We rent out hydraulic presses and moulding machines by the month, and their pump motors get rough crews, dirty halls and long shifts. We need a fan-cooled AC servo motor to turn those pumps.

1. Quantity: 2,500 a year.
2. Rating: 11 kW, 70 N m at 1500 r/min, continuous. It must also give 175 N m in bursts and run at up to 2000 r/min. The pumps hold pressure at 70 N m for long spells below 100 r/min, in halls up to 40 °C.
3. Our drives give 400 V three-phase, 28 A rated and 70 A peak, with 100 Hz at 1500 r/min. They read a 17-bit absolute serial position signal and a motor thermistor.
4. Machine side: 220 mm square flange, 200 h7 pilot 4 mm high, and four M12 screws on a 235 mm circle, put in from the motor's side. Shaft end 42 h6, reaching 116 mm ahead of the mounting face, with a 12 x 8 x 90 key and an M16 thread.
5. Shaft loads: 1,764 N radial, 61 mm ahead of the mounting face, and 588 N axial towards the motor.
6. Room, plugs included: 440 mm behind the mounting face, 200 mm above the shaft axis, 180 mm to either side.
7. No more than 70 kg, and ready to lift with crane slings.
8. Motor and terminals to IP65; the fan may be IP55.
9. Connections: a 4 x 6 mm² power cable, a 230 V auxiliary supply if it is needed, and an MS3102A18-1P receptacle for the position signal, with its mating plug supplied.
10. One fitter must be able to change a failed fan on site without opening the mains terminals.
11. The maker is an electric motor works with its own machine shop and presses. Its longest boring bar reaches 128 mm.

## Design

## What the ratings ask for

70 N m at 1500 r/min is 70 x 157 = 11.0 kW. 100 Hz at that speed means four pole pairs, so eight poles. The drive allows 28 A, so the motor must make 70 / 28 = 2.5 N m per ampere when warm.

The hard thermal case is slow running: at 100 r/min and 70 N m the copper loss is as high as at full speed.

The bearings' centres are at stations 22.5 and 247 (mm behind the mounting face). The 1,764 N load puts 1,764 x 308 / 224.5 = 2,420 N on the front bearing and 656 N on the rear one. The rotor, about 17 kg, adds up to 95 N in front and 70 N behind.

## Filling a 220 square

The flange fixes the section. A 190 stator in a 200 tube leaves 10 to 15 mm for fins. The corners are cut away by 40 x 40 for the M12 screws.

| Choice | Taken | Alternative | Why it loses |
|---|---|---|---|
| Fan drive | Own 230 V motor | Fan on the shaft | At 100 r/min it turns at a fifteenth of rated speed, with the heat unchanged |
| Frame | Extruded aluminium | Sand casting | Fins 5 thick instead of 2.6 cut the gaps from 13.0 to 10.6 |
| Terminal box | On the rear shield | On the frame | Its 84 wide neck would stand in the six air grooves on top, and the leads would have to come forward |
| Position plug | Elbow | Straight | With the same clamp and sleeve it reaches about 187 to the side; the limit is 180 |

The fan blows forward over the encoder cover and rear shield, then through the grooves and four corner ducts. The air leaves ahead of the shroud, at station 73. That also leaves 57 mm behind the flange's corners, enough to enter an M12 x 40 cap screw, which is 52 long.

## Torque across a 1 mm gap

The stator bore is 123 and the banded rotor 121. Over a stack of 170, 70 N m needs a shear of 70 / (2π x 0.0615² x 0.17) = 17 kPa, moderate for a fan-cooled magnet motor.

There are 36 slots and 36 coils of six turns. Six 1.0 wires in parallel give 4.7 mm², so 28 A is 5.9 A/mm².

Eight poles and 36 slots cog every 360 / 72 = 5°. Four magnet rows, each turned 1.25° from the last, spread over that period. At 2000 r/min each 48 g magnet pulls outward with about 120 N. The 0.5 glass band then carries 8 x 120 / 2π / (42 x 0.5) = 7 MPa.

## Holding steel in hot aluminium

Aluminium grows away from the stack. The stator is therefore shrunk in by 0.25 with the frame at 160 °C. At 90 °C, 0.25 - 190 x 11.4e-6 x 70 = 0.10 is left. That presses at about 1.9 MPa and, at a friction of 0.12, holds some 1,900 N m against 175.

With the fan stopped, the nominal grip ends near 135 °C, before the 150 °C thermistor trips. Two M6 dog-point screws therefore enter notches in the stack. If only one 4 mm dog touches, it sees about 150 MPa in shear.

The frame is 206 long and the bar reaches 128, so it is bored from both ends. The front is centred on the finished rear bore.

## Shaft, bearings and seal

The diameters step up so that parts pass: 42 at the end, 44 for the seal's track, 45 for the front bearing. At the inner end of the keyway, taking 37 as the sound diameter, 175 N m gives 17.6 MPa in shear and the radial load 16 MPa in bending. Together that is 34 MPa; trebled for the keyway's notch it is about 100, against about 190 that C45 bears in fatigue.

The 6309 in front is fixed. A rearward push goes through the circlip, the bearing and the retainer into four M5 screws, at most 147 N each. The 6208 behind floats under a 250 N wave spring, so the shaft can grow. Its aluminium seat would loosen when hot, so it runs in a steel liner. The front seat is cast iron and needs none.

## Pieces at 2,500 a year

| Piece | Material | Process | What the process asks |
|---|---|---|---|
| Frame | Aluminium 6063-T6 | Extruded, bored | One constant section |
| Flange | Cast iron | Sand cast, machined | Draft, ribs, stock on seats |
| Rear shield | Aluminium A356 | Gravity die cast, machined | Draft, chills under thick ears |
| Shaft | Steel C45 | Turned, milled, ground | Centres at both ends |
| Stator and rotor sheets | M400-50A, 0.5 | Stamped in one progressive die | Rotor sheet fits inside the stator bore |
| Bearing liner | Steel C45 | Turned, knurled | Plain ring |
| Bearing retainer | Steel S235 | Laser cut, tapped | Flat ring |
| Balance rings | Aluminium 6061-T6 | Turned, drilled | Plain ring |
| Slot wedges | GPO-3 laminate | Sawn strip | Plain rectangle |
| Shroud halves | Steel DC01, 1.5 | Laser cut, bent | Straight bends |
| Hood, fan drum | Steel DC01, 1.5 | Drawn, pierced | Generous radii |
| Box, lid, encoder cover | Aluminium A380 | Die cast | Thin walls, draft |
| Neck and lid gaskets | NBR; foam | Die cut | Flat outlines |

Bearings, magnets, encoder, fan, seals, connectors and fasteners are bought.

## Keeping water out and leads in order

O-rings of 2 mm seal both spigots. Their gap is (190 - 186.9) / 2 = 1.55, a squeeze of about 22%. A lip seal closes the shaft, an O-ring the encoder cover, and gaskets the box.

Phase leads rise from the rear end turns through an 18 mm way to three M6 studs. The encoder lead has a plug at each end, small enough to pass its bush of 9.9 bore. The fan's lead ends in an M12 plug outside the box.

## Assembly and service

1. Stack, wind and varnish the stator; shrink it in; drive the two set screws once the frame is cold.
2. Build the rotor, band and balance it; add the bearings and flange; guide it into the stator.
3. Press in the oil seal over a sleeve, then fit the rear shield and encoder.
4. Fit the hood, then the terminal box through its window. Plug in the signal leads and close the encoder cover.
5. Add the fan in its drum, the phase leads, lid, shrouds and eyebolts.

To change a fan, undo its plug and four M4 screws; the drum comes away with fan and guard. The plug does not pass the drum's 10 mm lead hole, so the spare fan should come ready in a drum. The hood has a closed window, so the box must come off before it. That is the price of unbroken sheet.

## Check against the brief

| Target | Verdict |
|---|---|
| 2,500 a year | Processes chosen for it; output to be tested |
| 70 N m at 28 A, 175 N m peak, 2000 r/min | To be tested; estimated 2.5 N m/A warm, so no margin. The peak needs 175 / 70 = 2.5 too, where saturation lowers it: compute the field at 70 A, and lengthen the stack or strengthen the magnets if it falls short |
| Continuous at 40 °C, and slow holding | To be tested; winding estimated at 125 °C at rated load. Near standstill one phase can carry 28 x √2 = 40 A, with twice the heat: to be worked out |
| Drive frequency, encoder, thermistor | Frequency met: eight poles, 4 x 25 = 100 Hz. 17-bit serial unit and 150 °C PTC fitted; ask the buyer for the drive's protocol and thermistor type |
| Flange and shaft end | Sizes met: 220 square, pilot 200 x 4, four 13.5 holes on 235, shaft 42 to 116, key 12 x 8 x 90, M16; the 42 seat ends 6 ahead of the mounting face. h7 and h6 aren't in the model yet and must be added |
| 1,764 N and 588 N | Shaft about 100 of 190 MPa; front bearing, at 2.7 kN equivalent, (53 / 2.7)³ x 10⁶ / (60 x 1500) = 84,000 h; grease life to be worked out |
| 440 behind | Met: 398, over the guard's screws |
| 200 above | Met: 182, over the lid's screws |
| 180 aside | Met: 158, over the cable clamp; on the other side the power cable has 82 beyond its gland to bend in, to be tested |
| 70 kg | Met on estimate: 61 kg, to be weighed |
| Slings | Two M8 eyebolts share about 600 N; their shares and a level hang to be tested |
| IP65, fan IP55 | To be tested |
| Connections | Met: M32 gland and M6 studs for power, M12 gland for 230 V, MS3102A18-1P with its elbow plug |
| Fan change | The box stays shut; reaching the drum's screws with a wall at 440 to be tested |
| 128 mm bar | Met by boring from both ends: 128 from the rear and 78 from the front, where the tool cuts behind the 188 land |

Weak spots:

- The loosest stator fit, 0.17, lets go near 100 °C and then relies on the set screws. Before release, narrow its tolerances or work out the dogs' wear in their 4.5 notches.
- The rear shield's ears are 15.5 thick as cast but are fed through a ring of about 10.5. They depend on chills, so the first castings must be sectioned or X-rayed.

design.py (build123d, millimetres) builds the pieces and their assembly, and ends with product, the parts list, where each made piece names the folder of its shop programs. Part 1 of 3:

FILE: design.py
"""Fan-cooled permanent magnet AC servo motor: 11 kW, 70 N m, 1500 r/min, 400 V, 28 A, eight poles."""
import math

from build123d import *


# A station (_AT) is a distance behind the mounting face; heights (_UP) count from the shaft's axis.
# Pieces round the shaft are built with Z pointing to the rear, Y up and X to the left.

# Metric threads: pitch, and clearance hole
PITCH = {3: 0.5, 4: 0.7, 5: 0.8, 6: 1.0, 8: 1.25, 16: 2.0}
CLEAR = {3: 3.4, 4: 4.5, 5: 5.5, 6: 6.6, 8: 9.0}
LEAD_IN = 0.5
CAST_STOCK = 1.5
DIE_DRAFT = 2

# Frame
SQUARE = 220
HALF = SQUARE / 2
FRAME_AT, FRAME_LEN = 18, 206
FRAME_BORE, FRAME_OD = 190, 200  # the bore is that of both registers, and the stator's outside
# The stator is shrunk in at 160 C. With the frame at 90 C, 0.1 of the shrink is left, which holds 2000 N m
STATOR_SHRINK = 0.25
STATOR_SEAT_END, STATOR_LEAD = 176, 15  # along the frame, and the lead-in's angle: the seat ends well short of the rear register, which the shrink would stretch
# With the fan stopped, the grip fades before the thermistor trips: two set screws then key the stator by its notches
STATOR_SCREW_AT, STATOR_SCREW_LEN, DOG_D, DOG_LEN = 120, 12, 4, 3  # ISO 4028 M6, under the shroud
STOP_BORE, STOP_FROM = 188, 8  # the land that the stator stops on
RAIL_IN, RAIL_OUT, RAIL_R = 46, 70, 2
NOTCH_R = 12
FINS, FIN_PITCH, FIN_T, FIN_ROOT_R = 5, 15.6, 2.6, 2
TIE_X, TIE_Y, TIE_THREAD = 58, 97, 19  # M8 screws of both shields
TIE_SPOTS = [(i * TIE_X, j * TIE_Y) for i in (-1, 1) for j in (-1, 1)]
DOWEL_D, DOWEL_LEN, DOWEL_SPOT, DOWEL_HOLE = 5, 12, (97, 54), 6
EYE_X, EYE_FRONT_AT, EYE_REAR_AT, EYE_TURN, EYE_THREAD = 58, 57, 179, 26, 15
EYE_SPOTS = [(-EYE_X, EYE_FRONT_AT), (EYE_X, EYE_REAR_AT)]
SIDE_SCREW_UP, SIDE_SCREW_AT, SIDE_THREAD = 64, (84, 186), 10

# Flange: the 220 servo motor pattern, with a pilot of 200 and four holes for M12 on a circle of 235
FLANGE_T, CORNER_T, FLANGE_R = FRAME_AT, 16, 24
PILOT_D, PILOT_H = 200, 4
BOLT_CIRCLE, BOLT_HOLE, SPOT_D, SPOT_DEPTH = 235, 13.5, 25, 0.5
TIE_SINK_D, TIE_SINK = 15, 9
SPIGOT_D, SPIGOT_LEN, SPIGOT_BORE = FRAME_BORE - 0.02, 6, 178  # a transition fit, H7/j6, which the screws draw home
RING_CORD, RING_GROOVE_D, RING_GROOVE_W, RING_GROOVE_AT = 2, 186.9, 2.65, 1.5
WEB_AT, BOSS_D, RIBS, RIB_T, RIB_TOP = 8, 122, 8, 8, 14
SEAL_D, SEAL_W, SEAL_STOP_D, SEAL_STOP_T, CLIP_ROOM_D = 62, 8, 56, 2, 90

# Bearings, as bore, outside and width: 6309 fixed, 6208 floating
FRONT_BEARING, FRONT_BEARING_AT = (45, 100, 25), 10
REAR_BEARING, REAR_BEARING_AT = (40, 80, 18), 238
RETAINER_AT = FRONT_BEARING_AT + FRONT_BEARING[2]
BOSS_TOP = RETAINER_AT - 0.1  # the retainer bears on the outer ring
RETAINER_T, RETAINER_BORE, RETAINER_CIRCLE = 5, 88, 112
RETAINER_SINK_D, RETAINER_SINK = 10, 6
CLIP_T, CLIP_GROOVE_D, CLIP_GROOVE_W, CLIP_WIDTH = 1.75, 42.5, 1.85, 4.7  # DIN 471 for a shaft of 45
LINER_D, LINER_SHRINK, LINER_PLAY = 88, 0.08, 0.05  # knurled outside; its bore closes by 0.03 in the shield
WAVE_GAP, WAVE_T, WAVE_W, WAVES, WAVE_PRESS = 3, 0.76, 5, 4, 0.2

# Stator
STACK_AT, SHEET_T, SHEETS = 47, 0.5, 340
STACK_LEN = SHEET_T * SHEETS
STATOR_BORE = 123
SLOTS, TOOTH_W, SLOT_MOUTH, SLOT_LIP, SLOT_TOP, SLOT_FOOT = 36, 5.6, 2.8, 62.6, 63.5, 83
SLOT_STEP = 360 / SLOTS
NOTCH_TURNS, STACK_NOTCH_W, STACK_NOTCH_DEPTH = (45, 135, 225, 315), DOG_D + 0.5, 3  # the stacking fixture's bars line the sheets up in them
STATOR_SCREW_TURNS, STATOR_SCREW_TOP = NOTCH_TURNS[::2], FRAME_BORE / 2 - STACK_NOTCH_DEPTH + STATOR_SCREW_LEN
WEDGE_W, WEDGE_T, PAPER_T, PAPER_CUFF = 5.4, 1.5, 0.25, 5
FOLD, FOLD_GAP = SLOT_TOP + WEDGE_T, 0.05  # the liner's edges are folded over each other under the wedge
COIL_SPAN, COIL_STRAIGHT, COIL_SLANT, COIL_NOSE, LAYER_SPLIT = 4, 6, 15, 7, 75
COIL_OUT = COIL_STRAIGHT + COIL_SLANT + COIL_NOSE
COIL_TOP, COIL_FOOT, COIL_INSET = FOLD + 2 * PAPER_T + FOLD_GAP, SLOT_FOOT - PAPER_T, PAPER_T + 0.3
COIL_PHASES = "UUWVVUWWV"  # from coil to coil, four times round; the coils that stand alone are reversed
PHASE_STARTS = {"U": (5, 69), "V": (8, 74), "W": (11, 79)}  # the coil that takes the lead, and the radius of the phase's links

# Rotor
CORE_D, CORE_BORE, CORE_PRESS = 111, 56, 0.05
CORE_HOLES, CORE_HOLE_D, CORE_HOLE_CIRCLE = 8, 10, 84
POLES, ROWS, ROW_STAGGER = 8, 4, 1.25
MAGNET_T, MAGNET_EDGE, MAGNET_ARC, BAND_T = 4.5, 1.7, 42, 0.5
MAGNET_LEN, ROW_PITCH = 42, 42.2  # the rows end 0.7 short of each ring
BALANCE_D, BALANCE_BORE, BALANCE_T, BALANCE_HOLE_D = CORE_D + 2 * MAGNET_T, CORE_BORE - 0.04, 5, 6
CORE_CLIP_T, CORE_GROOVE_D, CORE_GROOVE_W, CORE_CLIP_WIDTH = 2, 53, 2.15, 5.5  # DIN 471 for a shaft of 56
CORE_SHIM = (56.2, 70, 1)  # the core is stacked to within one sheet, and a shim of 0.5 to 1.5 is chosen to fill the rest
SHIM_AT = STACK_AT + STACK_LEN + BALANCE_T
CORE_CLIP_AT = SHIM_AT + CORE_SHIM[2]

# Shaft: a ground end of 42 with a DIN 6885 A key and an M16 centre thread
SHAFT_D, SHAFT_TIP_AT, SHAFT_STEP_AT = 42, -116, -6
END_THREAD = 32
KEY, KEY_DEPTH, KEY_AT = (12, 8, 90), 5, -61
CORE_KEY, CORE_KEY_AT = (10, 8, 160), STACK_AT + STACK_LEN / 2
JOURNAL_PRESS, KEY_PRESS = 0.01, 0.04  # the keyways are P9
TRACK_D, TRACK_END_AT, TRACK_LEAD = 44, 3.5, 20  # the bearing passes clear over the seal's track, and a cone of 20 degrees leads the lip onto it
FRONT_SHOULDER_D, COLLAR_D, REAR_SHOULDER_D, NECK_D = 54, 63, 48, 22
COLLAR_AT, SEAT_AT, SEAT_END_AT = RETAINER_AT + 2, STACK_AT - BALANCE_T, CORE_CLIP_AT + 8
JOURNAL_END_AT = REAR_BEARING_AT + REAR_BEARING[2] + 1
STUB_D, STUB_AT, STUB_LEN, STUB_THREAD = 10, 266, 10, 11

# Rear shield; its sizes along Z count from the frame's end
SHIELD_AT = FRAME_AT + FRAME_LEN
EAR_T, EAR_HALF, EAR_SEAT, EAR_SPOT_D = 14, 109.7, 13, 15
BARREL_D, BARREL_LEN, SHIELD_WALL = 192, 61, 6
HUB_D, HUB_FACE, HUB_HOLE_D = 104, 12, 30
HUB_FLOOR = REAR_BEARING_AT + REAR_BEARING[2] + WAVE_GAP - SHIELD_AT
ENCODER_FLOOR, ENCODER_FLOOR_D, CUP_D = HUB_FLOOR + SHIELD_WALL, 80, 92
COVER_SEAT, COVER_SEAT_D, COVER_BORE, COVER_BORE_LEN = 62, 132, 95, 5
COVER_CIRCLE, COVER_THREAD, COVER_BOSS_D, COVER_BOSS_H = 118, 9, 13, 9
PAD_UP, PAD_W = 100, 84
NECK_AT, NECK_SCREW_X, NECK_SCREW_Y, NECK_THREAD = 268, 31, 9, 11.5
POWER_WAY, POWER_WAY_D = (-17, 266), 18  # to the right, station
SIGNAL_WAY, SIGNAL_WAY_D = (0, 272.5), 12  # the plugs of the encoder's lead pass through it

# Encoder and its cover
ENCODER_D, ENCODER_LEN, WING_CIRCLE, WING_T = 48, 31, 62, 0.3
WING_W, WING_CRANK, WING_LIFT, LEAF_BORE = 10, 26, 2, 41  # the case floats on four curved leaves, this high above its seat
SIGNAL_PLUG, SENSOR_PLUG, PLUG_T, PLUG_NOSE, PLUG_GRIP, PLUG_PRESS = 7.5, 4.5, 4.5, 4, 5, 0.04  # widths of the plugs of ten and two poles, and what they share
ENCODER_HUB_D, ENCODER_HUB_LEN = 16, 20
COVER_D, COVER_FLANGE_T, COVER_H, COVER_TOP_D, COVER_WALL = 130, 4.5, 23, 60, 2.5
COVER_RING, COVER_GROOVE_W, COVER_GROOVE_DEPTH = (100, 2.5), 3.4, 1.9

# Shroud, hood and fan
SKIN_T, SHROUD_BEND_R = 1.5, 2
SHROUD_HALF, SHROUD_FLAT = HALF + SKIN_T, 72.5
SHROUD_AT, HOOD_AT, SEAM = 73, 225, 0.4
SHROUD_LEN = HOOD_AT - SEAM - SHROUD_AT
HOOD_STRAIGHT, HOOD_LEN, HOOD_END_HALF, HOOD_R = 25, 75, 107.5, 7
HOOD_SCREW_AT = 231  # far enough from the rim to pierce the hole
HOOD_OPENING = 170
DRUM_D, DRUM_LEN, DRUM_R, DRUM_RIM_D, DRUM_OPENING = 186, 93, 4.5, 200, 148
DRUM_CIRCLE, DRUM_LOBE_D, DRUM_ANGLES = 205, 14, (67.5, 112.5, 247.5, 292.5)
DRUM_AT = HOOD_AT + HOOD_LEN
CLINCH_HOLE = 5.4
FAN_D, FAN_LEN, FAN_CIRCLE, FAN_RIM_T, FAN_THROAT, FAN_HUB_D, BLADES = 172, 51, 162, 6, 146, 70, 5
FAN_AT = DRUM_AT + DRUM_LEN - SKIN_T - FAN_LEN
GUARD_WIRE, GUARD_PITCH = 1.6, 7
FAN_LEAD_TURN, GROMMET_HOLE, SHEATH_D, SHEATH_BORE, SHEATH_BEND, SHEATH_FOOT = 33, 10, 6, 4.2, 20, 82  # the lead enters the drum so many degrees left of the top
LABEL, LABEL_SPOT = (29, 30, 0.2), (2, 129)
AXIS_Z = SHROUD_HALF

# Terminal box, built upright on the middle of its underside: X to the right, Y to the rear
BOX_AT, BOX_UP = 294, SHROUD_HALF + 1
BOX_W, BOX_L, BOX_H, BOX_R, BOX_WALL, BOX_DRAFT = 145, 99, 58, 5, 3.5, 1.5
LID_GASKET_T, LID_GAP, FOOT_REACH = 2, 1.4, 2  # the lid stands on four feet, and squeezes its foam by 30%
SOCKET_GASKET_T, SOCKET_GAP = 1, 0.8  # free and squeezed
NECK_W, NECK_L, NECK_FLOOR = 84, 40, 6
NECK_SEAL, NECK_GASKET_W, NECK_GASKET_T = (76, 30, 5), 2.3, 2  # centre line, as width, length and corner
NECK_GROOVE_W, NECK_GROOVE_DEPTH = 3.6, 1.6
NECK_H, NECK_Y = BOX_UP - PAD_UP, NECK_AT - BOX_AT
LID_W, LID_L, LID_H, LID_WALL = 146, 100, 6, 3
PANEL_W, PANEL_L, PANEL_H, PANEL_CUT, PANEL_SLOPE = 126, 87, 3, 12, 20
LID_SCREW_X, LID_SCREW_Y, LID_THREAD, POST_D = 64, 42.5, 11, 11
POST_CORE_D, POST_CORE_H, POST_PIN_D = 7.5, 41, 3.9  # the posts are cored from both ends
PORT_Z = 33.5
GLAND_X, GLAND_WALL = -70.5, 5.5
POWER_GLAND, POWER_GLAND_Y, POWER_SPOT_D = 32, 21, 43  # M32 x 1.5
FAN_GLAND, FAN_GLAND_Y, FAN_SPOT_D = 12, -28.5, 19  # M12 x 1.5
GLAND_PITCH, POWER_GLAND_SIZE, FAN_GLAND_SIZE = 1.5, (35, 31.5, 27.5, 19), (15, 14.5, 19, 7)  # across flats, cap, length, bore
FAN_SOCKET, FAN_SOCKET_X, FAN_SOCKET_Y, FAN_SOCKET_SPOT_D = 16, -25, 48, 24  # M16 x 1.5 in the rear wall, for an M12 S-coded socket
FAN_SOCKET_WALL, FAN_SOCKET_LEN, FAN_SOCKET_TAIL = 5, 14, 8
FAN_PLUG_D, FAN_PLUG_THREAD, FAN_PLUG_OUT, FAN_PLUG_REACH, FAN_PLUG_GRIP = 15, 8, 31, 30, 10
FAN_LEAD_AT = BOX_AT + FAN_SOCKET_Y + FAN_PLUG_OUT
SOCKET_X, SOCKET_Y, SOCKET_PAD_W = 74.5, 22.5, 40
SOCKET_SQUARE, SOCKET_HOLES, SOCKET_BORE, SOCKET_FLANGE_T, SOCKET_THREAD = 35, 27, 26, 3, 9  # MS3102A, shell 18
SHELL_D, SHELL_LEN = 28.6, 19  # 1 1/8-18 UNEF
ELBOW_THREAD = 6  # 1-20 UNEF, for the cable clamp
ELBOW_OUT, ELBOW_R, ELBOW_D, ELBOW_DROP = 66, 22, 25.4, 36
CLAMP_TURN, SLEEVE_D, SLEEVE_LEN = 33, 19, 68
BOSS_H = 15  # the terminals' bosses, from the underside
BLOCK_SPOT, BLOCK_SCREWS, STUD_PITCH, BLOCK_H, BLOCK_EAR_T = (POWER_WAY[0], 7), 78, 21, 14, 5
STRIP_SPOT, STRIP_SCREWS, STRIP_PITCH, STRIP_H, STRIP_EAR_T = (-52, -20), 22, 7, 12, 3
EARTH_SPOT, SCREEN_SPOT = (-48, 36), (50, 37)
SIGNAL_SPOT, SENSOR_SPOT, HOUSING_LEN, HOUSING_H, HOUSING_EAR, HOUSING_EAR_T = (46, 8), (60, -14), 12, 7, 9, 2  # the screws of the receptacle's two lead sockets
BLOCK_SPOTS = [(BLOCK_SPOT[0] + i * BLOCK_SCREWS / 2, BLOCK_SPOT[1]) for i in (-1, 1)]
STRIP_SPOTS = [(STRIP_SPOT[0], STRIP_SPOT[1] + i * STRIP_SCREWS / 2) for i in (-1, 1)]
FLOOR_THREADS = [(6, 10, [EARTH_SPOT]), (5, 9, BLOCK_SPOTS), (3, 7, [*STRIP_SPOTS, SIGNAL_SPOT, SENSOR_SPOT, SCREEN_SPOT])]  # size, depth, places
LUG_T, LUG_LEN, LUG_BARREL_D, EARTH_BARREL_D = 1, 19, 6.4, 3.6
SCREEN_LUG_T, SCREEN_LUG_LEN, SCREEN_BARREL_D = 0.5, 11, 2.4
NUT_H = 5.2
BUSH_LEN, BUSH_WALL, BUSH_PLAY = 22, 1, 0.1

UP = (Align.CENTER, Align.CENTER, Align.MIN)
DOWN = (Align.CENTER, Align.CENTER, Align.MAX)


def polar(radius, degrees):
    return radius * math.cos(math.radians(degrees)), radius * math.sin(math.radians(degrees))


def lean(height, degrees):
    return height * math.tan(math.radians(degrees))


def four(diameter):
    """Four places on the diagonals of a bolt circle."""
    return [polar(diameter / 2, 45 + 90 * k) for k in range(4)]


def corners(x, y, middle=(0, 0)):
    return [(middle[0] + i * x, middle[1] + j * y) for i in (-1, 1) for j in (-1, 1)]


def outline(points, plane=Plane.XY):
    """A sketch through corners (x, y), or (x, y, radius) where one is rounded."""
    with BuildSketch(plane) as sketch:
        with BuildLine():
            Polyline(*[p[:2] for p in points], close=True)
        make_face()
        for x, y, radius in (p for p in points if len(p) == 3):
            fillet(sketch.vertices().sort_by_distance((x, y, 0))[0], radius)
    return sketch.sketch


def half_section(points):
    """The sketch of a round piece, through corners (radius, z)."""
    return outline(points, Plane.XZ)


def ring_section(bore, outside, z0, z1, edge=0):
    a, b = bore / 2, outside / 2
    if not edge:
        return half_section([(a, z0), (b, z0), (b, z1), (a, z1)])
    return half_section([(a + edge, z0), (b - edge, z0), (b, z0 + edge), (b, z1 - edge), (b - edge, z1), (a + edge, z1), (a, z1 - edge), (a, z0 + edge)])


def drill_depth(size, depth):
    return depth + 2.5 * PITCH[size]


def blind_hole(diameter, depth, core=None, core_depth=None):
    """A hole down from Z = 0 that ends in the point of a 140 degree drill."""
    r, deep = (core or diameter) / 2, core_depth or depth
    step = [(diameter / 2, -depth), (r, -depth)] if core else []
    with BuildPart() as hole:
        revolve(half_section([(0, 0), (diameter / 2, 0), *step, (r, -deep), (0, -deep - lean(r, 20))]), Axis.Z)
    return hole.part


def tap_drill(size):
    return round(size - PITCH[size], 1)


def tapped(size, depth):
    return blind_hole(size, depth, tap_drill(size), drill_depth(size, depth))


def facing(point, way):
    return Location(Plane(origin=point, z_dir=way))


# Frame and shields

def notch_sketch(plane=Plane.XY):
    """The four corner notches that leave room for the mounting bolts."""
    far = HALF + 10
    notch = outline([(RAIL_OUT, RAIL_OUT, NOTCH_R), (far, RAIL_OUT), (far, far), (RAIL_OUT, far)])
    with BuildSketch(plane) as notches:
        with PolarLocations(0, 4):
            add(notch)
    return notches.sketch


def frame_section():
    """The outside of the extrusion: a tube with two rails and five fins on each side."""
    with BuildSketch() as grooves:
        with Locations((0, HALF)):
            Rectangle(2 * RAIL_IN, HALF / 2)
        Circle(FRAME_OD / 2, mode=Mode.SUBTRACT)
        with Locations((0, HALF - FIN_PITCH)), GridLocations(FIN_PITCH, 0, FINS, 1):
            SlotOverall(2 * FIN_PITCH, FIN_T, rotation=90, mode=Mode.SUBTRACT)
        fillet([v for v in grooves.vertices() if abs(math.hypot(v.X, v.Y) - FRAME_OD / 2) < 0.01], FIN_ROOT_R)
    with BuildSketch() as section:
        Rectangle(SQUARE, SQUARE)
        add(notch_sketch(), mode=Mode.SUBTRACT)
        with PolarLocations(0, 4):
            add(grooves.sketch, mode=Mode.SUBTRACT)
        fillet([v for v in section.vertices() if max(abs(v.X), abs(v.Y)) > HALF - 0.01 and min(abs(v.X), abs(v.Y)) > RAIL_IN - 0.01], RAIL_R)
    return section.sketch


def stator_seat():
    """Corners (radius, z) of the stator's seat, from the stop to the end of its lead-in."""
    r, seat = FRAME_BORE / 2, (FRAME_BORE - STATOR_SHRINK) / 2
    return [(seat, STACK_AT - FRAME_AT), (seat, STATOR_SEAT_END - (r - seat) / lean(1, STATOR_LEAD)), (r, STATOR_SEAT_END)]


def make_frame():
    r, land, stop, mouth = FRAME_BORE / 2, STOP_BORE / 2, STACK_AT - FRAME_AT, 1
    with BuildPart() as frame:
        extrude(frame_section(), FRAME_LEN)
        revolve(half_section([(0, 0), (r + lean(mouth, 30), 0), (r, mouth), (r, STOP_FROM), (land, STOP_FROM), (land, stop), *stator_seat(),
                              (r, FRAME_LEN - mouth), (r + lean(mouth, 30), FRAME_LEN), (0, FRAME_LEN)]), Axis.Z, mode=Mode.SUBTRACT)
        for z, way in ((0, -1), (FRAME_LEN, 1)):
            with Locations(*[facing((x, y, z), (0, 0, way)) for x, y in TIE_SPOTS]):
                add(tapped(8, TIE_THREAD), mode=Mode.SUBTRACT)
            with Locations(facing((*DOWEL_SPOT, z), (0, 0, way))):
                add(blind_hole(DOWEL_D, DOWEL_HOLE + 1), mode=Mode.SUBTRACT)
        with Locations(*[facing((x, HALF, at - FRAME_AT), (0, 1, 0)) for x, at in EYE_SPOTS]):
            add(tapped(8, EYE_THREAD), mode=Mode.SUBTRACT)
        with Locations(*[facing((x, y, at - FRAME_AT), (x, 0, 0)) for x, y in corners(HALF, SIDE_SCREW_UP) for at in SIDE_SCREW_AT]):
            add(tapped(4, SIDE_THREAD), mode=Mode.SUBTRACT)
        with Locations(*[facing((0, 0, STATOR_SCREW_AT - FRAME_AT), (*polar(1, a), 0)) for a in STATOR_SCREW_TURNS]):
            Cylinder(6 / 2, HALF, align=UP, mode=Mode.SUBTRACT)
    return frame.part


def flange_pocket():
    """The cast hollow between the bearing boss and the spigot, less its ribs."""
    top = BOSS_TOP + 5
    with BuildPart() as pocket:
        revolve(half_section([(BOSS_D / 2 + lean(BOSS_TOP - WEB_AT, 2), WEB_AT, 4), (SPIGOT_BORE / 2, WEB_AT, 4), (SPIGOT_BORE / 2 + lean(top - WEB_AT, 2), top), (BOSS_D / 2 - lean(top - BOSS_TOP, 2), top)]), Axis.Z)
        flank = [(RIB_T, WEB_AT - 1), (RIB_T, WEB_AT), (RIB_T / 2 + 0.8, WEB_AT, 3), (RIB_T / 2, RIB_TOP, 2)]
        rib = outline(flank + [(-y, *rest) for y, *rest in flank[::-1]], Plane.YZ)
        for k in range(RIBS):
            extrude(Rot(0, 0, k * 360 / RIBS) * rib, PILOT_D / 2, mode=Mode.SUBTRACT)
    return pocket.part


def make_flange():
    seat, top, groove = FRONT_BEARING[1] / 2, FLANGE_T + SPIGOT_LEN, FLANGE_T + RING_GROOVE_AT
    seal_floor = SEAL_W - PILOT_H
    with BuildPart() as flange:
        with BuildSketch():
            RectangleRounded(SQUARE, SQUARE, FLANGE_R)
        extrude(amount=FLANGE_T)
        extrude(notch_sketch(Plane.XY.offset(CORNER_T)), FLANGE_T - CORNER_T, mode=Mode.SUBTRACT)
        # pilot, spigot and bearing boss
        revolve(half_section([(0, -PILOT_H), (PILOT_D / 2 - LEAD_IN, -PILOT_H), (PILOT_D / 2, LEAD_IN - PILOT_H), (PILOT_D / 2, 0), (0, 0)]), Axis.Z)
        revolve(half_section([(0, FLANGE_T), (SPIGOT_D / 2, FLANGE_T), (SPIGOT_D / 2, top - LEAD_IN), (SPIGOT_D / 2 - LEAD_IN, top), (BOSS_D / 2 + 5, top), (BOSS_D / 2 + 5, BOSS_TOP), (0, BOSS_TOP)]), Axis.Z)
        revolve(ring_section(RING_GROOVE_D, FRAME_OD, groove, groove + RING_GROOVE_W), Axis.Z, mode=Mode.SUBTRACT)
        add(flange_pocket(), mode=Mode.SUBTRACT)
        # seats of the seal and the bearing
        revolve(half_section([(0, -PILOT_H), (SEAL_D / 2 + LEAD_IN, -PILOT_H), (SEAL_D / 2, 1 - PILOT_H), (SEAL_D / 2, seal_floor), (SEAL_STOP_D / 2, seal_floor),
                              (SEAL_STOP_D / 2, seal_floor + SEAL_STOP_T), (CLIP_ROOM_D / 2, seal_floor + SEAL_STOP_T), (CLIP_ROOM_D / 2, FRONT_BEARING_AT),
                              (seat, FRONT_BEARING_AT), (seat, BOSS_TOP - LEAD_IN), (seat + LEAD_IN, BOSS_TOP), (0, BOSS_TOP)]), Axis.Z, mode=Mode.SUBTRACT)
        with Locations(*[(x, y, CORNER_T) for x, y in four(BOLT_CIRCLE)]):
            CounterBoreHole(BOLT_HOLE / 2, SPOT_D / 2, SPOT_DEPTH)
        with Locations(*[facing((x, y, 0), (0, 0, -1)) for x, y in TIE_SPOTS]):
            CounterBoreHole(CLEAR[8] / 2, TIE_SINK_D / 2, TIE_SINK)
        with Locations(*[facing((x, y, -PILOT_H), (0, 0, -1)) for x, y in four(RETAINER_CIRCLE)]):
            CounterBoreHole(CLEAR[5] / 2, RETAINER_SINK_D / 2, RETAINER_SINK)
        with Locations((*DOWEL_SPOT, FLANGE_T)):
            add(blind_hole(DOWEL_D + 0.1, DOWEL_HOLE + 1), mode=Mode.SUBTRACT)
    return flange.part


def shield_casting():
    """The rear shield as it leaves the gravity die, which parts at Z = -CAST_STOCK."""
    parting, front, web = -CAST_STOCK, -SPIGOT_LEN - CAST_STOCK, BARREL_LEN - SHIELD_WALL
    ring, barrel, hub, seat, lip = FRAME_OD / 2, BARREL_D / 2, HUB_D / 2, COVER_SEAT + CAST_STOCK, SPIGOT_D / 2 + CAST_STOCK
    hub_face, hub_bore, hole = HUB_FACE - CAST_STOCK, LINER_D / 2 - CAST_STOCK, HUB_HOLE_D / 2 - CAST_STOCK
    with BuildPart() as boss:
        with BuildSketch(Plane.XY.offset(web + 1)):
            with Locations((-2, 0)):
                SlotOverall(COVER_BOSS_D + 4, COVER_BOSS_D)
        extrude(amount=-COVER_BOSS_H - 1, taper=DIE_DRAFT)
    with BuildPart() as channel:
        revolve(half_section([(0, front), (SPIGOT_BORE / 2 + 1, front), (SPIGOT_BORE / 2 + 1 - lean(web - front, 1.5), web, 4), (hub + lean(web - hub_face, DIE_DRAFT), web, 4), (hub, hub_face), (0, hub_face)]), Axis.Z)
        with PolarLocations(COVER_CIRCLE / 2, 4, 45):
            add(boss.part, mode=Mode.SUBTRACT)
    with BuildPart() as casting:
        revolve(half_section([(0, front), (lip, front), (lip + 0.3, parting, 1.5), (ring + lean(EAR_T - parting, DIE_DRAFT), parting), (ring, EAR_T, 1.5), (barrel, EAR_T, 2),
                              (barrel - lean(BARREL_LEN - EAR_T, 1.5), BARREL_LEN, 8), (COVER_SEAT_D / 2 + 1, BARREL_LEN), (COVER_SEAT_D / 2, seat), (0, seat)]), Axis.Z)
        with BuildSketch(Plane.XY.offset(parting)):  # an ear behind each rail
            with PolarLocations(0, 4), GridLocations(RAIL_IN + RAIL_OUT, 0, 2, 1), Locations((0, HALF + 2 * CAST_STOCK)):
                RectangleRounded(RAIL_OUT - RAIL_IN, HALF - RAIL_OUT, 3, align=(Align.CENTER, Align.MAX))
        extrude(amount=EAR_T - parting, taper=DIE_DRAFT)
        with BuildSketch(Plane.XY.offset(parting)):  # the terminal box's pad
            with Locations((0, PAD_UP + 2 * CAST_STOCK)):
                RectangleRounded(PAD_W + 2, 25, 3, align=(Align.CENTER, Align.MAX))
        extrude(amount=BARREL_LEN - parting, taper=1.5)
        add(channel.part, mode=Mode.SUBTRACT)
        revolve(half_section([(0, hub_face), (hub_bore, hub_face), (hub_bore - 1, HUB_FLOOR - CAST_STOCK, 3), (hole - 0.5, HUB_FLOOR - CAST_STOCK), (hole, ENCODER_FLOOR + 1),
                              (CUP_D / 2 - 0.8, ENCODER_FLOOR + 1, 3), (CUP_D / 2, seat), (0, seat)]), Axis.Z, mode=Mode.SUBTRACT)
    return casting.part


def make_rear_shield():
    far, groove = SQUARE, -RING_GROOVE_AT
    with BuildPart() as shield:
        add(shield_casting())
        # turned from the front: face, spigot, hub and the liner's seat
        revolve(half_section([(0, -20), (far, -20), (far, 0), (SPIGOT_D / 2, 0), (SPIGOT_D / 2, LEAD_IN - SPIGOT_LEN), (SPIGOT_D / 2 - LEAD_IN, -SPIGOT_LEN), (HUB_D / 2 + 5, -SPIGOT_LEN),
                              (HUB_D / 2 + 5, HUB_FACE), (LINER_D / 2 + LEAD_IN, HUB_FACE), (LINER_D / 2, HUB_FACE + LEAD_IN), (LINER_D / 2, HUB_FLOOR), (HUB_HOLE_D / 2, HUB_FLOOR),
                              (HUB_HOLE_D / 2, BARREL_LEN), (0, BARREL_LEN)]), Axis.Z, mode=Mode.SUBTRACT)
        revolve(ring_section(RING_GROOVE_D, FRAME_OD, groove - RING_GROOVE_W, groove), Axis.Z, mode=Mode.SUBTRACT)
        # turned from the rear: the seats of the encoder and its cover
        revolve(half_section([(0, ENCODER_FLOOR), (ENCODER_FLOOR_D / 2, ENCODER_FLOOR), (ENCODER_FLOOR_D / 2, COVER_SEAT - COVER_BORE_LEN), (COVER_BORE / 2, COVER_SEAT - COVER_BORE_LEN),
                              (COVER_BORE / 2, COVER_SEAT - LEAD_IN), (COVER_BORE / 2 + LEAD_IN, COVER_SEAT), (far, COVER_SEAT), (far, COVER_SEAT + 5), (0, COVER_SEAT + 5)]), Axis.Z, mode=Mode.SUBTRACT)
        # milled: the ears' ends and the pad
        Box(2 * EAR_HALF, 2 * EAR_HALF, far, mode=Mode.INTERSECT)
        with Locations((0, PAD_UP, 0)):
            Box(2 * RAIL_IN - 2, 20, far, align=(Align.CENTER, Align.MIN, Align.CENTER), mode=Mode.SUBTRACT)
        with Locations(*[(x, y, EAR_T) for x, y in TIE_SPOTS]):
            CounterBoreHole(CLEAR[8] / 2, EAR_SPOT_D / 2, EAR_T - EAR_SEAT)
        with Locations(facing((*DOWEL_SPOT, 0), (0, 0, -1))):
            add(blind_hole(DOWEL_D + 0.1, DOWEL_HOLE + 1), mode=Mode.SUBTRACT)
        with Locations(*[(x, y, COVER_SEAT) for x, y in four(COVER_CIRCLE)]):
            add(tapped(4, COVER_THREAD), mode=Mode.SUBTRACT)
        with Locations((0, 0, ENCODER_FLOOR)), GridLocations(WING_CIRCLE, 0, 2, 1):
            Cylinder(3 / 2, SHIELD_WALL, align=DOWN, mode=Mode.SUBTRACT)
        with Locations(*[facing((x, y, HOOD_SCREW_AT - SHIELD_AT), (x, 0, 0)) for x, y in corners(EAR_HALF, SIDE_SCREW_UP)]):
            add(tapped(4, SIDE_THREAD), mode=Mode.SUBTRACT)
        with Locations(*[facing((x, PAD_UP, z), (0, 1, 0)) for x, z in corners(NECK_SCREW_X, NECK_SCREW_Y, (0, NECK_AT - SHIELD_AT))]):
            add(tapped(5, NECK_THREAD), mode=Mode.SUBTRACT)
        for (x, at), diameter, depth in ((POWER_WAY, POWER_WAY_D, 20), (SIGNAL_WAY, SIGNAL_WAY_D, PAD_UP - CUP_D / 2 + 4)):
            with Locations(facing((-x, PAD_UP, at - SHIELD_AT), (0, 1, 0))):
                Cylinder(diameter / 2, depth, align=DOWN, mode=Mode.SUBTRACT)
    return shield.part


def make_bearing_liner():
    with BuildPart() as liner:
        revolve(ring_section(REAR_BEARING[1] + LINER_PLAY, LINER_D + LINER_SHRINK, 0, HUB_FLOOR - HUB_FACE, LEAD_IN), Axis.Z)
    return liner.part


def make_bearing_retainer():
    with BuildPart() as retainer:
        revolve(ring_section(RETAINER_BORE, BOSS_D, 0, RETAINER_T), Axis.Z)
        with Locations(*four(RETAINER_CIRCLE)):
            Hole(5 / 2)
    return retainer.part


def cover_dome():
    """The room inside the encoder cover, and the outside of its cone, as corners (radius, z)."""
    lip, top = COVER_BORE / 2 - 0.2, COVER_TOP_D / 2
    return [(lip - COVER_WALL, 1 - COVER_BORE_LEN), (lip - COVER_WALL - 0.5, COVER_FLANGE_T - 1, 3), (top - 1, COVER_H - COVER_WALL, 3), (0, COVER_H - COVER_WALL)], [(0, COVER_H), (top, COVER_H, 5), (lip - 0.3, COVER_FLANGE_T, 2)]


def make_encoder_cover():
    lip, rim, groove = COVER_BORE / 2 - 0.2, COVER_D / 2, sum(COVER_RING) / 2
    inside, cone = cover_dome()
    a, b = groove - COVER_GROOVE_W / 2, groove + COVER_GROOVE_W / 2
    with BuildPart() as cover:
        revolve(half_section([*inside, *cone, (rim - 0.3, COVER_FLANGE_T, 1), (rim, 0), (b + 0.1, 0), (b - 0.1, COVER_GROOVE_DEPTH, 0.5), (a + 0.1, COVER_GROOVE_DEPTH, 0.5), (a - 0.1, 0), (lip, 0, 0.5), (lip - 0.3, 1 - COVER_BORE_LEN)]), Axis.Z)
        with Locations(*four(COVER_CIRCLE)):
            Cone(CLEAR[4] / 2, CLEAR[4] / 2 + 0.3, COVER_FLANGE_T, align=UP, mode=Mode.SUBTRACT)
    return cover.part


# Stator

def slot_half(radius, inset=0):
    """Half the width of a slot between parallel teeth."""
    return lean(radius, SLOT_STEP / 2) - (TOOTH_W / 2 + inset) / math.cos(math.radians(SLOT_STEP / 2))


def slot_outline():
    side = [(STATOR_BORE / 2 - 1, SLOT_MOUTH / 2), (SLOT_LIP, SLOT_MOUTH / 2), (SLOT_TOP, slot_half(SLOT_TOP)), (SLOT_FOOT, slot_half(SLOT_FOOT), 1)]
    return [(p[0], -p[1], *p[2:]) for p in side] + side[::-1]


def stack_notch():
    floor, rim, w = FRAME_BORE / 2 - STACK_NOTCH_DEPTH, FRAME_BORE / 2 + 1.5, STACK_NOTCH_W / 2
    return [(floor, -w), (rim, -w), (rim, w), (floor, w)]


def make_stator_lamination():
    with BuildPart() as sheet:
        with BuildSketch():
            Circle(FRAME_BORE / 2)
            Circle(STATOR_BORE / 2, mode=Mode.SUBTRACT)
            with PolarLocations(0, SLOTS):
                add(outline(slot_outline()), mode=Mode.SUBTRACT)
            with PolarLocations(0, len(NOTCH_TURNS), NOTCH_TURNS[0]):
                add(outline(stack_notch()), mode=Mode.SUBTRACT)
        extrude(amount=SHEET_T)
    return sheet.part


def make_slot_wedge():
    with BuildPart() as wedge:
        Box(WEDGE_T, WEDGE_W, STACK_LEN + 2 * PAPER_CUFF, align=UP)
    return wedge.part


def slot_section(r0, r1, inset, corner=0):
    foot = (corner,) if corner else ()
    return [(r0, -slot_half(r0, inset)), (r1, -slot_half(r1, inset), *foot), (r1, slot_half(r1, inset), *foot), (r0, slot_half(r0, inset))]


def make_slot_liner():
    """Wrapped right round both coil sides: its edges lap each other over the slot's width."""
    length, first, second = STACK_LEN + 2 * PAPER_CUFF, FOLD + PAPER_T, FOLD + PAPER_T + FOLD_GAP
    tip = slot_half(FOLD, 2 * PAPER_T)
    outside = [(FOLD, tip), *slot_section(FOLD, SLOT_FOOT, 0, 1)[:3], (second, slot_half(second)), (second, -tip)]
    inside = [(first, tip), *slot_section(first, COIL_FOOT, PAPER_T, 1 - PAPER_T)[:3], (COIL_TOP, slot_half(COIL_TOP, PAPER_T)), (COIL_TOP, -tip)]
    with BuildPart() as paper:
        extrude(outline(outside + inside[::-1]), length, dir=(0, 0, 1))
        # the separator between the two layers is a strip of its own
        extrude(outline(slot_section(LAYER_SPLIT - PAPER_T / 2, LAYER_SPLIT + PAPER_T / 2, PAPER_T / 2)), length, dir=(0, 0, 1))
    return paper.part


def make_phase_paper():
    """A band between the two layers of the end turns, from the liners' cuffs to the noses: there the phases cross."""
    with BuildPart() as paper:
        revolve(ring_section(2 * LAYER_SPLIT - PAPER_T, 2 * LAYER_SPLIT + PAPER_T, 0, COIL_STRAIGHT + COIL_SLANT - PAPER_CUFF), Axis.Z)
    return paper.part


def make_coil():
    """A diamond coil of six turns: one side lies under a wedge, the other at the foot of the fourth slot on."""
    swing, straight = COIL_SPAN * SLOT_STEP / 2, STACK_LEN / 2 + COIL_STRAIGHT
    knee = straight + COIL_SLANT
    with BuildPart() as coil:
        for r0, r1, turn in ((COIL_TOP, LAYER_SPLIT - PAPER_T, -swing), (LAYER_SPLIT + PAPER_T, COIL_FOOT, swing)):
            side = outline(slot_section(r0, r1, COIL_INSET))
            extrude(Rot(0, 0, turn) * side, straight, both=True)
            for way in (-1, 1):
                loft([Pos(0, 0, way * (straight + COIL_SLANT * k / 2)) * Rot(0, 0, turn * (1 - k / 2)) * side for k in range(3)])
        with BuildPart():  # the noses
            for way in (-1, 1):
                extrude(outline([(COIL_TOP, way * knee), (COIL_FOOT, way * knee), (COIL_FOOT, way * (knee + COIL_NOSE), 6), (COIL_TOP, way * (knee + COIL_NOSE), 6)], Plane.XZ), COIL_NOSE, both=True)
            extrude(outline(slot_section(COIL_TOP, COIL_FOOT, COIL_INSET)), STACK_LEN, both=True, mode=Mode.INTERSECT)
    return coil.part


def make_end_turn_binding():
    with BuildPart() as tape:
        revolve(ring_section(2 * COIL_FOOT + 0.2, 2 * COIL_FOOT + 1.2, -5, 5), Axis.Z)
    return tape.part


def make_thermistor():
    with BuildPart() as bead:
        Box(5, 3, 2, align=UP)
        fillet(bead.edges().filter_by(Axis.Z), 1)
    return bead.part


# Rotor

def key_sketch(key, plane=Plane.XY):
    with BuildSketch(plane) as sketch:
        SlotOverall(key[2], key[0], rotation=90)
    return sketch.sketch


def shaft_profile():
    """Corners (radius, station), from the tip to the encoder's stub."""
    end, front, rear = SHAFT_D / 2, (FRONT_BEARING[0] + JOURNAL_PRESS) / 2, (REAR_BEARING[0] + JOURNAL_PRESS) / 2
    seat, stub, tail = (CORE_BORE + CORE_PRESS) / 2, (STUB_D - 0.02) / 2, STUB_AT + STUB_LEN
    track = TRACK_D / 2
    return [(end - 1, SHAFT_TIP_AT), (end, SHAFT_TIP_AT + 1), (end, SHAFT_STEP_AT), (track, SHAFT_STEP_AT + (track - end) / lean(1, TRACK_LEAD)), (track, TRACK_END_AT), (front, TRACK_END_AT + 1), (front, RETAINER_AT),
            (FRONT_SHOULDER_D / 2, RETAINER_AT), (FRONT_SHOULDER_D / 2, COLLAR_AT), (COLLAR_D / 2, COLLAR_AT), (COLLAR_D / 2, SEAT_AT), (seat, SEAT_AT),
            (seat, SEAT_END_AT - 1), (seat - 0.5, SEAT_END_AT), (REAR_SHOULDER_D / 2, SEAT_END_AT), (REAR_SHOULDER_D / 2, REAR_BEARING_AT), (rear, REAR_BEARING_AT),
            (rear, JOURNAL_END_AT - 1), (rear - 0.5, JOURNAL_END_AT), (NECK_D / 2, JOURNAL_END_AT), (NECK_D / 2, STUB_AT), (stub, STUB_AT), (stub, tail - LEAD_IN), (stub - LEAD_IN, tail)]


def make_shaft():
    tail = STUB_AT + STUB_LEN
    with BuildPart() as shaft:
        revolve(half_section([(0, SHAFT_TIP_AT), *shaft_profile(), (0, tail)]), Axis.Z)
        revolve(ring_section(CLIP_GROOVE_D, COLLAR_D, FRONT_BEARING_AT - CLIP_GROOVE_W, FRONT_BEARING_AT), Axis.Z, mode=Mode.SUBTRACT)
        revolve(ring_section(CORE_GROOVE_D, COLLAR_D, CORE_CLIP_AT, CORE_CLIP_AT + CORE_GROOVE_W), Axis.Z, mode=Mode.SUBTRACT)
        for key, at, diameter in ((KEY, KEY_AT, SHAFT_D), (CORE_KEY, CORE_KEY_AT, CORE_BORE)):
            extrude(key_sketch((key[0] - KEY_PRESS, *key[1:]), Plane((0, KEY_DEPTH - diameter / 2, at), x_dir=(1, 0, 0), z_dir=(0, -1, 0))), key[1], mode=Mode.SUBTRACT)
        for size, depth, z, way in ((16, END_THREAD, SHAFT_TIP_AT, -1), (4, STUB_THREAD, tail, 1)):
            with Locations(facing((0, 0, z), (0, 0, way))):
                add(tapped(size, depth), mode=Mode.SUBTRACT)
                mouth = centre_mouth(size) / 2
                Cone(0, mouth, mouth / lean(1, 30), align=DOWN, mode=Mode.SUBTRACT)
    return shaft.part


def centre_mouth(size):
    """The 60 degree centre on a tapped shaft end."""
    return size + 1.5 * PITCH[size]


def make_key(key):
    with BuildPart() as bar:
        extrude(key_sketch(key), key[1])
    return bar.part


def core_bore_keyway():
    """The corners of the rotor sheets' keyway."""
    w, foot = CORE_KEY[0] / 2 + 0.03, CORE_BORE / 2 - KEY_DEPTH + CORE_KEY[1] + 0.3
    return [(w, 3 - CORE_BORE / 2), (-w, 3 - CORE_BORE / 2), (-w, -foot, 0.3), (w, -foot, 0.3)]


def make_rotor_lamination():
    with BuildPart() as sheet:
        with BuildSketch():
            Circle(CORE_D / 2)
            Circle(CORE_BORE / 2, mode=Mode.SUBTRACT)
            add(outline(core_bore_keyway()), mode=Mode.SUBTRACT)
            with PolarLocations(CORE_HOLE_CIRCLE / 2, CORE_HOLES, 180 / CORE_HOLES):
                Circle(CORE_HOLE_D / 2, mode=Mode.SUBTRACT)
        extrude(amount=SHEET_T)
    return sheet.part

def make_balance_ring():
    bore, rim = BALANCE_BORE / 2, BALANCE_D / 2
    with BuildPart() as ring:
        revolve(half_section([(bore + LEAD_IN, 0), (rim, 0), (rim, BALANCE_T), (bore, BALANCE_T), (bore, LEAD_IN)]), Axis.Z)
        with PolarLocations(CORE_HOLE_CIRCLE / 2 + CORE_HOLE_D / 2, 2 * CORE_HOLES):  # holes for balance weights
            Hole(BALANCE_HOLE_D / 2)
    return ring.part


def make_magnet():
    seat, half = CORE_D / 2 + 0.02, MAGNET_ARC / 2
    with BuildPart() as tile:
        with BuildSketch():
            with BuildLine():
                ThreePointArc(polar(seat, -half), (seat, 0), polar(seat, half))
                Line(polar(seat, half), polar(seat + MAGNET_EDGE, half))
                ThreePointArc(polar(seat + MAGNET_EDGE, half), (CORE_D / 2 + MAGNET_T, 0), polar(seat + MAGNET_EDGE, -half))
                Line(polar(seat + MAGNET_EDGE, -half), polar(seat, -half))
            make_face()
        extrude(amount=MAGNET_LEN)
    return tile.part


def make_rotor_band():
    with BuildPart() as band:
        revolve(ring_section(BALANCE_D + 0.04, BALANCE_D + 2 * BAND_T, -BALANCE_T, STACK_LEN + BALANCE_T), Axis.Z)
    return band.part


# Bearings, seals and the encoder

def race_split(size):
    return size[0] + 0.3 * (size[1] - size[0])


def ball_track(size, play=0):
    """The room that the balls sweep."""
    with BuildPart() as track:
        with Locations((0, 0, size[2] / 2)):
            Torus((size[0] + size[1]) / 4, 0.15 * (size[1] - size[0]) + play)
    return track.part


def make_inner_ring(size):
    with BuildPart() as ring:
        revolve(half_section([(size[0] / 2, 0, 1.1), (race_split(size) / 2, 0), (race_split(size) / 2, size[2]), (size[0] / 2, size[2], 1.1)]), Axis.Z)
        add(ball_track(size, 0.04), mode=Mode.SUBTRACT)
    return ring.part


def make_outer_ring(size):
    """The outer ring, with the balls and both seals."""
    split, land, rim, w = race_split(size) / 2 + 0.1, size[1] / 2 - 0.15 * (size[1] - size[0]), size[1] / 2, size[2]
    with BuildPart() as ring:
        revolve(half_section([(split, 1), (land, 1), (land, 0), (rim, 0, 1.1), (rim, w, 1.1), (land, w), (land, w - 1), (split, w - 1)]), Axis.Z)
        add(ball_track(size))
    return ring.part


def make_oil_seal():
    lip, rim = TRACK_D / 2 - 0.15, SEAL_D / 2 + 0.1
    with BuildPart() as seal:
        revolve(half_section([(lip + 1, 0), (rim, 0), (rim, SEAL_W - LEAD_IN), (rim - LEAD_IN, SEAL_W), (rim - 2, SEAL_W), (rim - 2, 2), (lip + 3, 2), (lip + 3, SEAL_W - 1), (lip + 1, SEAL_W - 1), (lip, SEAL_W - 2.5), (lip + 1, 3)]), Axis.Z)
    return seal.part


def make_circlip(groove, width, thickness):
    bore = groove / 2
    with BuildPart() as clip:
        with BuildSketch():
            with Locations((0, -1)):
                Circle(bore + width - 1)
            with Locations((0, bore + 3)), GridLocations(9, 0, 2, 1):
                Circle(3.5)
                Circle(1.25, mode=Mode.SUBTRACT)
            Circle(bore, mode=Mode.SUBTRACT)
            with Locations((0, bore)):
                Rectangle(3, 20, mode=Mode.SUBTRACT)
        extrude(amount=thickness)
    return clip.part


def make_wave_spring():
    """As fitted, a little higher than its gap; free, it stands 6 high."""
    swing, rim = (WAVE_GAP + 2 * WAVE_PRESS - WAVE_T) / 2, REAR_BEARING[1] / 2 - 0.5
    edges = [Edge.make_spline([(*polar(r, a), swing * (1 + math.cos(math.radians(WAVES * a))) - WAVE_PRESS) for a in range(0, 360, 9)], periodic=True, parameters=list(range(41))) for r in (rim - WAVE_W, rim)]
    with BuildPart() as spring:
        extrude(Face.make_surface_from_curves(*edges), WAVE_T, dir=(0, 0, 1))
    return spring.part


def make_o_ring(bore, cord):
    with BuildPart() as ring:
        Torus((bore + cord) / 2, cord / 2)
    return ring.part


def plug_section(width):
    """The nose of a lead's plug, with the rib that keys it."""
    with BuildSketch() as nose:
        Rectangle(width - 1, PLUG_T - 1.5)
        with Locations((0, PLUG_T / 2)):
            Rectangle(1, 1, align=(Align.CENTER, Align.MAX))
    return nose.sketch


def make_encoder():
    """Case with its board, spring wings and socket; Z = 0 under the wings' feet, which alone touch the shield."""
    socket, base, rim = SIGNAL_WAY[1] - SHIELD_AT - ENCODER_FLOOR, WING_LIFT + WING_T, ENCODER_D / 2
    with BuildPart() as case:
        with BuildSketch(Plane.XY.offset(WING_LIFT)):  # a ring of leaves, fast to the case above and below, and to the wings left and right
            Circle(rim - 1)
            Circle(LEAF_BORE / 2, mode=Mode.SUBTRACT)
            Rectangle(WING_W / 2, LEAF_BORE + 2)
            with PolarLocations(WING_CRANK, 2):
                Rectangle(WING_CRANK - LEAF_BORE / 2, WING_W, align=(Align.MAX, Align.CENTER))
        extrude(amount=WING_T)
        with PolarLocations(WING_CRANK, 2):  # the cranks
            Box(WING_T, WING_W, base, align=(Align.MIN, Align.CENTER, Align.MIN))
        with BuildSketch():  # the feet
            SlotOverall(WING_CIRCLE + WING_W, WING_W)
            Rectangle(2 * WING_CRANK, WING_W, mode=Mode.SUBTRACT)
            with GridLocations(WING_CIRCLE, 0, 2, 1):
                Circle(CLEAR[3] / 2, mode=Mode.SUBTRACT)
        extrude(amount=WING_T)
        revolve(half_section([(0, base), (rim - 7, base), (rim - 7, base + WING_LIFT), (rim, base + WING_LIFT), (rim, ENCODER_LEN, 2), (0, ENCODER_LEN)]), Axis.Z)
        with Locations((0, rim, socket)):
            Box(SIGNAL_PLUG + 3, 2 * PLUG_NOSE, HOUSING_H)
        extrude(Plane((0, rim, socket), x_dir=(-1, 0, 0), z_dir=(0, 1, 0)) * plug_section(SIGNAL_PLUG), PLUG_NOSE, mode=Mode.SUBTRACT)
        Cylinder(NECK_D / 2 + 1, base, align=UP, mode=Mode.SUBTRACT)
        Cylinder(ENCODER_HUB_D / 2 + 0.05, ENCODER_LEN, align=UP, mode=Mode.SUBTRACT)
    return case.part


def make_encoder_hub():
    with BuildPart() as hub:
        revolve(half_section([(STUB_D / 2, 0), (ENCODER_HUB_D / 2, 0), (ENCODER_HUB_D / 2, ENCODER_HUB_LEN), (CLEAR[4] / 2, ENCODER_HUB_LEN), (CLEAR[4] / 2, STUB_LEN + 1), (STUB_D / 2, STUB_LEN + 1)]), Axis.Z)
    return hub.part


def lead_plug(width):
    """Z = 0 at the tip of its nose."""
    with BuildPart() as plug:
        extrude(plug_section(width + PLUG_PRESS), PLUG_NOSE)
        with Locations((0, 0, PLUG_NOSE)):
            Box(width, PLUG_T, PLUG_GRIP, align=UP)
    return plug.part


def make_encoder_plug():
    return lead_plug(SIGNAL_PLUG)


def make_thermistor_plug():
    return lead_plug(SENSOR_PLUG)


def lead_socket(width):
    """A socket on the receptacle's leads, small enough to pass the wall's bore. The origin lies under its ear's screw; the plug comes from -Y."""
    with BuildPart() as housing:
        with Locations((-HOUSING_EAR, 0, 0)):
            Box(width + 2.5, HOUSING_LEN, HOUSING_H, align=UP)
        with BuildSketch():
            Circle(3.5)
            Rectangle(HOUSING_EAR, 7, align=(Align.MAX, Align.CENTER))
            Circle(CLEAR[3] / 2, mode=Mode.SUBTRACT)
        extrude(amount=HOUSING_EAR_T)
        extrude(plug_seat() * plug_section(width), PLUG_NOSE, mode=Mode.SUBTRACT)
    return housing.part


def plug_seat():
    return Plane((-HOUSING_EAR, PLUG_NOSE - HOUSING_LEN / 2, HOUSING_H / 2), x_dir=(1, 0, 0), z_dir=(0, -1, 0))


def make_signal_socket():
    return lead_socket(SIGNAL_PLUG)


def make_thermistor_socket():
    return lead_socket(SENSOR_PLUG)


# Shroud, hood and fan

def octagon(half, flat):
    return [(half, -flat), (half, flat), (flat, half), (-flat, half), (-half, flat), (-half, -flat), (-flat, -half), (flat, -half)]


def inset_flat(flat, inset):
    return flat - lean(inset, 22.5)


def shroud_half(eye_hole):
    def edge(inset, radius):
        half, flat = SHROUD_HALF - inset, inset_flat(SHROUD_FLAT, inset)
        return [(half, SEAM / 2), *[(*p, radius) for p in octagon(half, flat)[1:5]], (-half, SEAM / 2)]
    with BuildPart() as shroud:
        extrude(outline(edge(0, SHROUD_BEND_R + SKIN_T) + edge(SKIN_T, SHROUD_BEND_R)[::-1]), SHROUD_LEN, dir=(0, 0, 1))
        with Locations(*[facing((0, SIDE_SCREW_UP, at - SHROUD_AT), (1, 0, 0)) for at in SIDE_SCREW_AT]):
            Hole(CLEAR[4] / 2)
        if eye_hole:
            with Locations(facing((EYE_X, 0, EYE_REAR_AT - SHROUD_AT), (0, 1, 0))):
                Hole(CLEAR[8] / 2)
    return shroud.part


def make_upper_shroud():
    return shroud_half(eye_hole=True)


def make_lower_shroud():
    return shroud_half(eye_hole=False)


def hood_form(inset, below=10):
    """The hood's solid form, inset from its outside; it runs on below the rim at Z = 0."""
    front = outline(octagon(SHROUD_HALF - HOOD_R, inset_flat(SHROUD_FLAT, HOOD_R)))
    end = outline(octagon(HOOD_END_HALF - HOOD_R, lean(HOOD_END_HALF - HOOD_R, 22.5)))
    with BuildPart() as form:
        loft([Pos(0, 0, -below) * front, Pos(0, 0, HOOD_STRAIGHT) * front, Pos(0, 0, HOOD_LEN - HOOD_R) * end], ruled=True)
        offset(amount=HOOD_R - inset, kind=Kind.ARC)
    return form.part


def hood_window():
    """Corners (x, z, radius) of the window for the terminal box's neck."""
    w, l, z = NECK_W / 2 + 1, NECK_L / 2 + 1, NECK_AT - HOOD_AT
    return [(-w, z - l, 5), (w, z - l, 5), (w, z + l, 5), (-w, z + l, 5)]


def make_hood():
    with BuildPart() as hood:
        add(hood_form(0))
        add(hood_form(SKIN_T), mode=Mode.SUBTRACT)
        split(bisect_by=Plane.XY)
        with Locations((0, 0, HOOD_LEN)):
            Hole(HOOD_OPENING / 2, 2 * SKIN_T)
            with Locations(*[polar(DRUM_CIRCLE / 2, a) for a in DRUM_ANGLES]):
                Hole(CLINCH_HOLE / 2, 2 * SKIN_T)
        with Locations(*[facing((0, y, HOOD_SCREW_AT - HOOD_AT), (1, 0, 0)) for y in (-SIDE_SCREW_UP, SIDE_SCREW_UP)]):
            Hole(CLEAR[4] / 2)
        extrude(outline(hood_window(), Plane.XZ), SQUARE, dir=(0, 1, 0), mode=Mode.SUBTRACT)
    return hood.part


def drum_section(inset, reach):
    """Corners (radius, z) of the drum's outer face (inset 0) or inner face (inset SKIN_T), from the flange's edge to the axis."""
    wall = DRUM_D / 2 - inset
    return [(reach, SKIN_T - inset), (wall, SKIN_T - inset, DRUM_R + inset), (wall, DRUM_LEN - inset, DRUM_R + SKIN_T - inset), (0, DRUM_LEN - inset)]


def make_fan_drum():
    reach = DRUM_CIRCLE / 2 + DRUM_LOBE_D
    with BuildPart() as drum:
        revolve(half_section(drum_section(0, reach) + drum_section(SKIN_T, reach)[::-1]), Axis.Z)
        with BuildSketch() as rim:
            Circle(DRUM_RIM_D / 2)
            with Locations(*[polar(DRUM_CIRCLE / 2, a) for a in DRUM_ANGLES]):
                Circle(DRUM_LOBE_D / 2)
            fillet([v for v in rim.vertices() if abs(math.hypot(v.X, v.Y) - DRUM_RIM_D / 2) < 0.01 and abs(v.Y) > 1], 5)
        extrude(amount=DRUM_LEN, mode=Mode.INTERSECT)
        Hole(DRUM_OPENING / 2)
        with Locations(*four(FAN_CIRCLE), *[polar(DRUM_CIRCLE / 2, a) for a in DRUM_ANGLES]):
            Hole(CLEAR[4] / 2)
        with Locations(facing((0, 0, FAN_LEAD_AT - DRUM_AT), (*polar(1, 90 - FAN_LEAD_TURN), 0))):
            Cylinder(GROMMET_HOLE / 2, DRUM_D, align=UP, mode=Mode.SUBTRACT)
    return drum.part


def make_fan_frame():
    """Ring, struts and stator of the 172 fan; it blows toward Z = 0."""
    rim, throat = FAN_D / 2, FAN_THROAT / 2
    with BuildPart() as frame:
        revolve(half_section([(throat + 2, 0), (rim, 0), (rim, FAN_RIM_T), (throat + 2.5, FAN_RIM_T, 2), (throat + 2.5, FAN_LEN - FAN_RIM_T, 2), (rim, FAN_LEN - FAN_RIM_T), (rim, FAN_LEN),
                              (throat + 2, FAN_LEN), (throat, FAN_LEN - 5), (throat, 5)]), Axis.Z)
        Cylinder(FAN_HUB_D / 2, 7, align=UP)
        Cylinder(FAN_HUB_D / 2 - 5, FAN_LEN - 12, align=UP)
        with PolarLocations(0, 2):
            Box(FAN_THROAT + 6, 7, 4, align=UP)
        Box(7, FAN_THROAT + 6, 4, align=UP)
        with Locations(*four(FAN_CIRCLE)):
            Hole(4 / 2)
    return frame.part


def make_fan_impeller():
    hub, tip, z0, z1 = FAN_HUB_D / 2, FAN_THROAT / 2 - 1.5, 8, FAN_LEN - 4
    with BuildPart() as blade:
        for radius, chord, pitch in ((hub - 3, 38, 50), ((hub + tip) / 2, 52, 36), (tip, 62, 27)):
            with BuildSketch(Plane.YZ.offset(radius)):
                with Locations((0, (z0 + z1) / 2)):
                    Rectangle(chord, 1.6, rotation=pitch)
        loft()
        Cylinder(tip - 0.5, FAN_LEN, align=UP, mode=Mode.INTERSECT)
    with BuildPart() as impeller:
        revolve(half_section([(0, z0), (hub, z0), (hub, z1, 6), (0, z1)]), Axis.Z)
        with PolarLocations(0, BLADES):
            add(blade.part)
        Cylinder(hub - 4.5, FAN_LEN - 11.9, align=UP, mode=Mode.SUBTRACT)
    return impeller.part


def make_fan_guard():
    with BuildPart() as guard:
        for turn in (45, 135):
            Box(FAN_CIRCLE, 2, GUARD_WIRE, rotation=(0, 0, turn), align=UP)
        with Locations(*four(FAN_CIRCLE)):
            Cylinder(4.5, GUARD_WIRE, align=UP)
            Hole(CLEAR[4] / 2)
        with BuildSketch(Plane.XZ):
            with Locations(*[(DRUM_OPENING / 2 - 2 - k * GUARD_PITCH, 1.3 * GUARD_WIRE) for k in range(10)]):
                RegularPolygon(GUARD_WIRE / 2, 8, major_radius=False, rotation=22.5)
        revolve(axis=Axis.Z)
    return guard.part


def make_drum_grommet():
    r, bore = GROMMET_HOLE / 2, SHEATH_D / 2
    with BuildPart() as grommet:
        revolve(half_section([(bore, -1.5), (r + 1.5, -1.5, 1), (r + 1.5, 0), (r, 0), (r, SKIN_T), (r + 0.7, SKIN_T), (r - 0.5, SKIN_T + 2), (bore, SKIN_T + 2)]), Axis.Z)
    return grommet.part


def fan_lead_path(aside=0):
    """The fan's lead, in the plane across the shaft: its start in the plug, both ends of its bend, and its end in the drum. The bend is the slack for unplugging it."""
    up, way = BOX_UP + PORT_Z, Vector(*polar(1, 90 - FAN_LEAD_TURN))
    corner, reach, inward = way * (up / way.Y), lean(SHEATH_BEND, (90 + FAN_LEAD_TURN) / 2), Vector(-way.Y, way.X)
    level = [Vector(x, up - aside) for x in (FAN_PLUG_REACH - FAN_PLUG_GRIP - FAN_SOCKET_X, corner.X - reach)]
    return [*level, corner - way * reach + inward * aside, way * SHEATH_FOOT + inward * aside]


def make_fan_lead_sheath():
    start, bend, bent, end = fan_lead_path()
    with BuildPart() as sheath:
        with BuildLine():
            Line(start, bend)
            TangentArc(bend, bent, tangent=(1, 0))
            Line(bent, end)
        with BuildSketch(Plane(start, z_dir=(1, 0, 0))):
            Circle(SHEATH_D / 2)
            Circle(SHEATH_BORE / 2, mode=Mode.SUBTRACT)
        sweep()
    return sheath.part
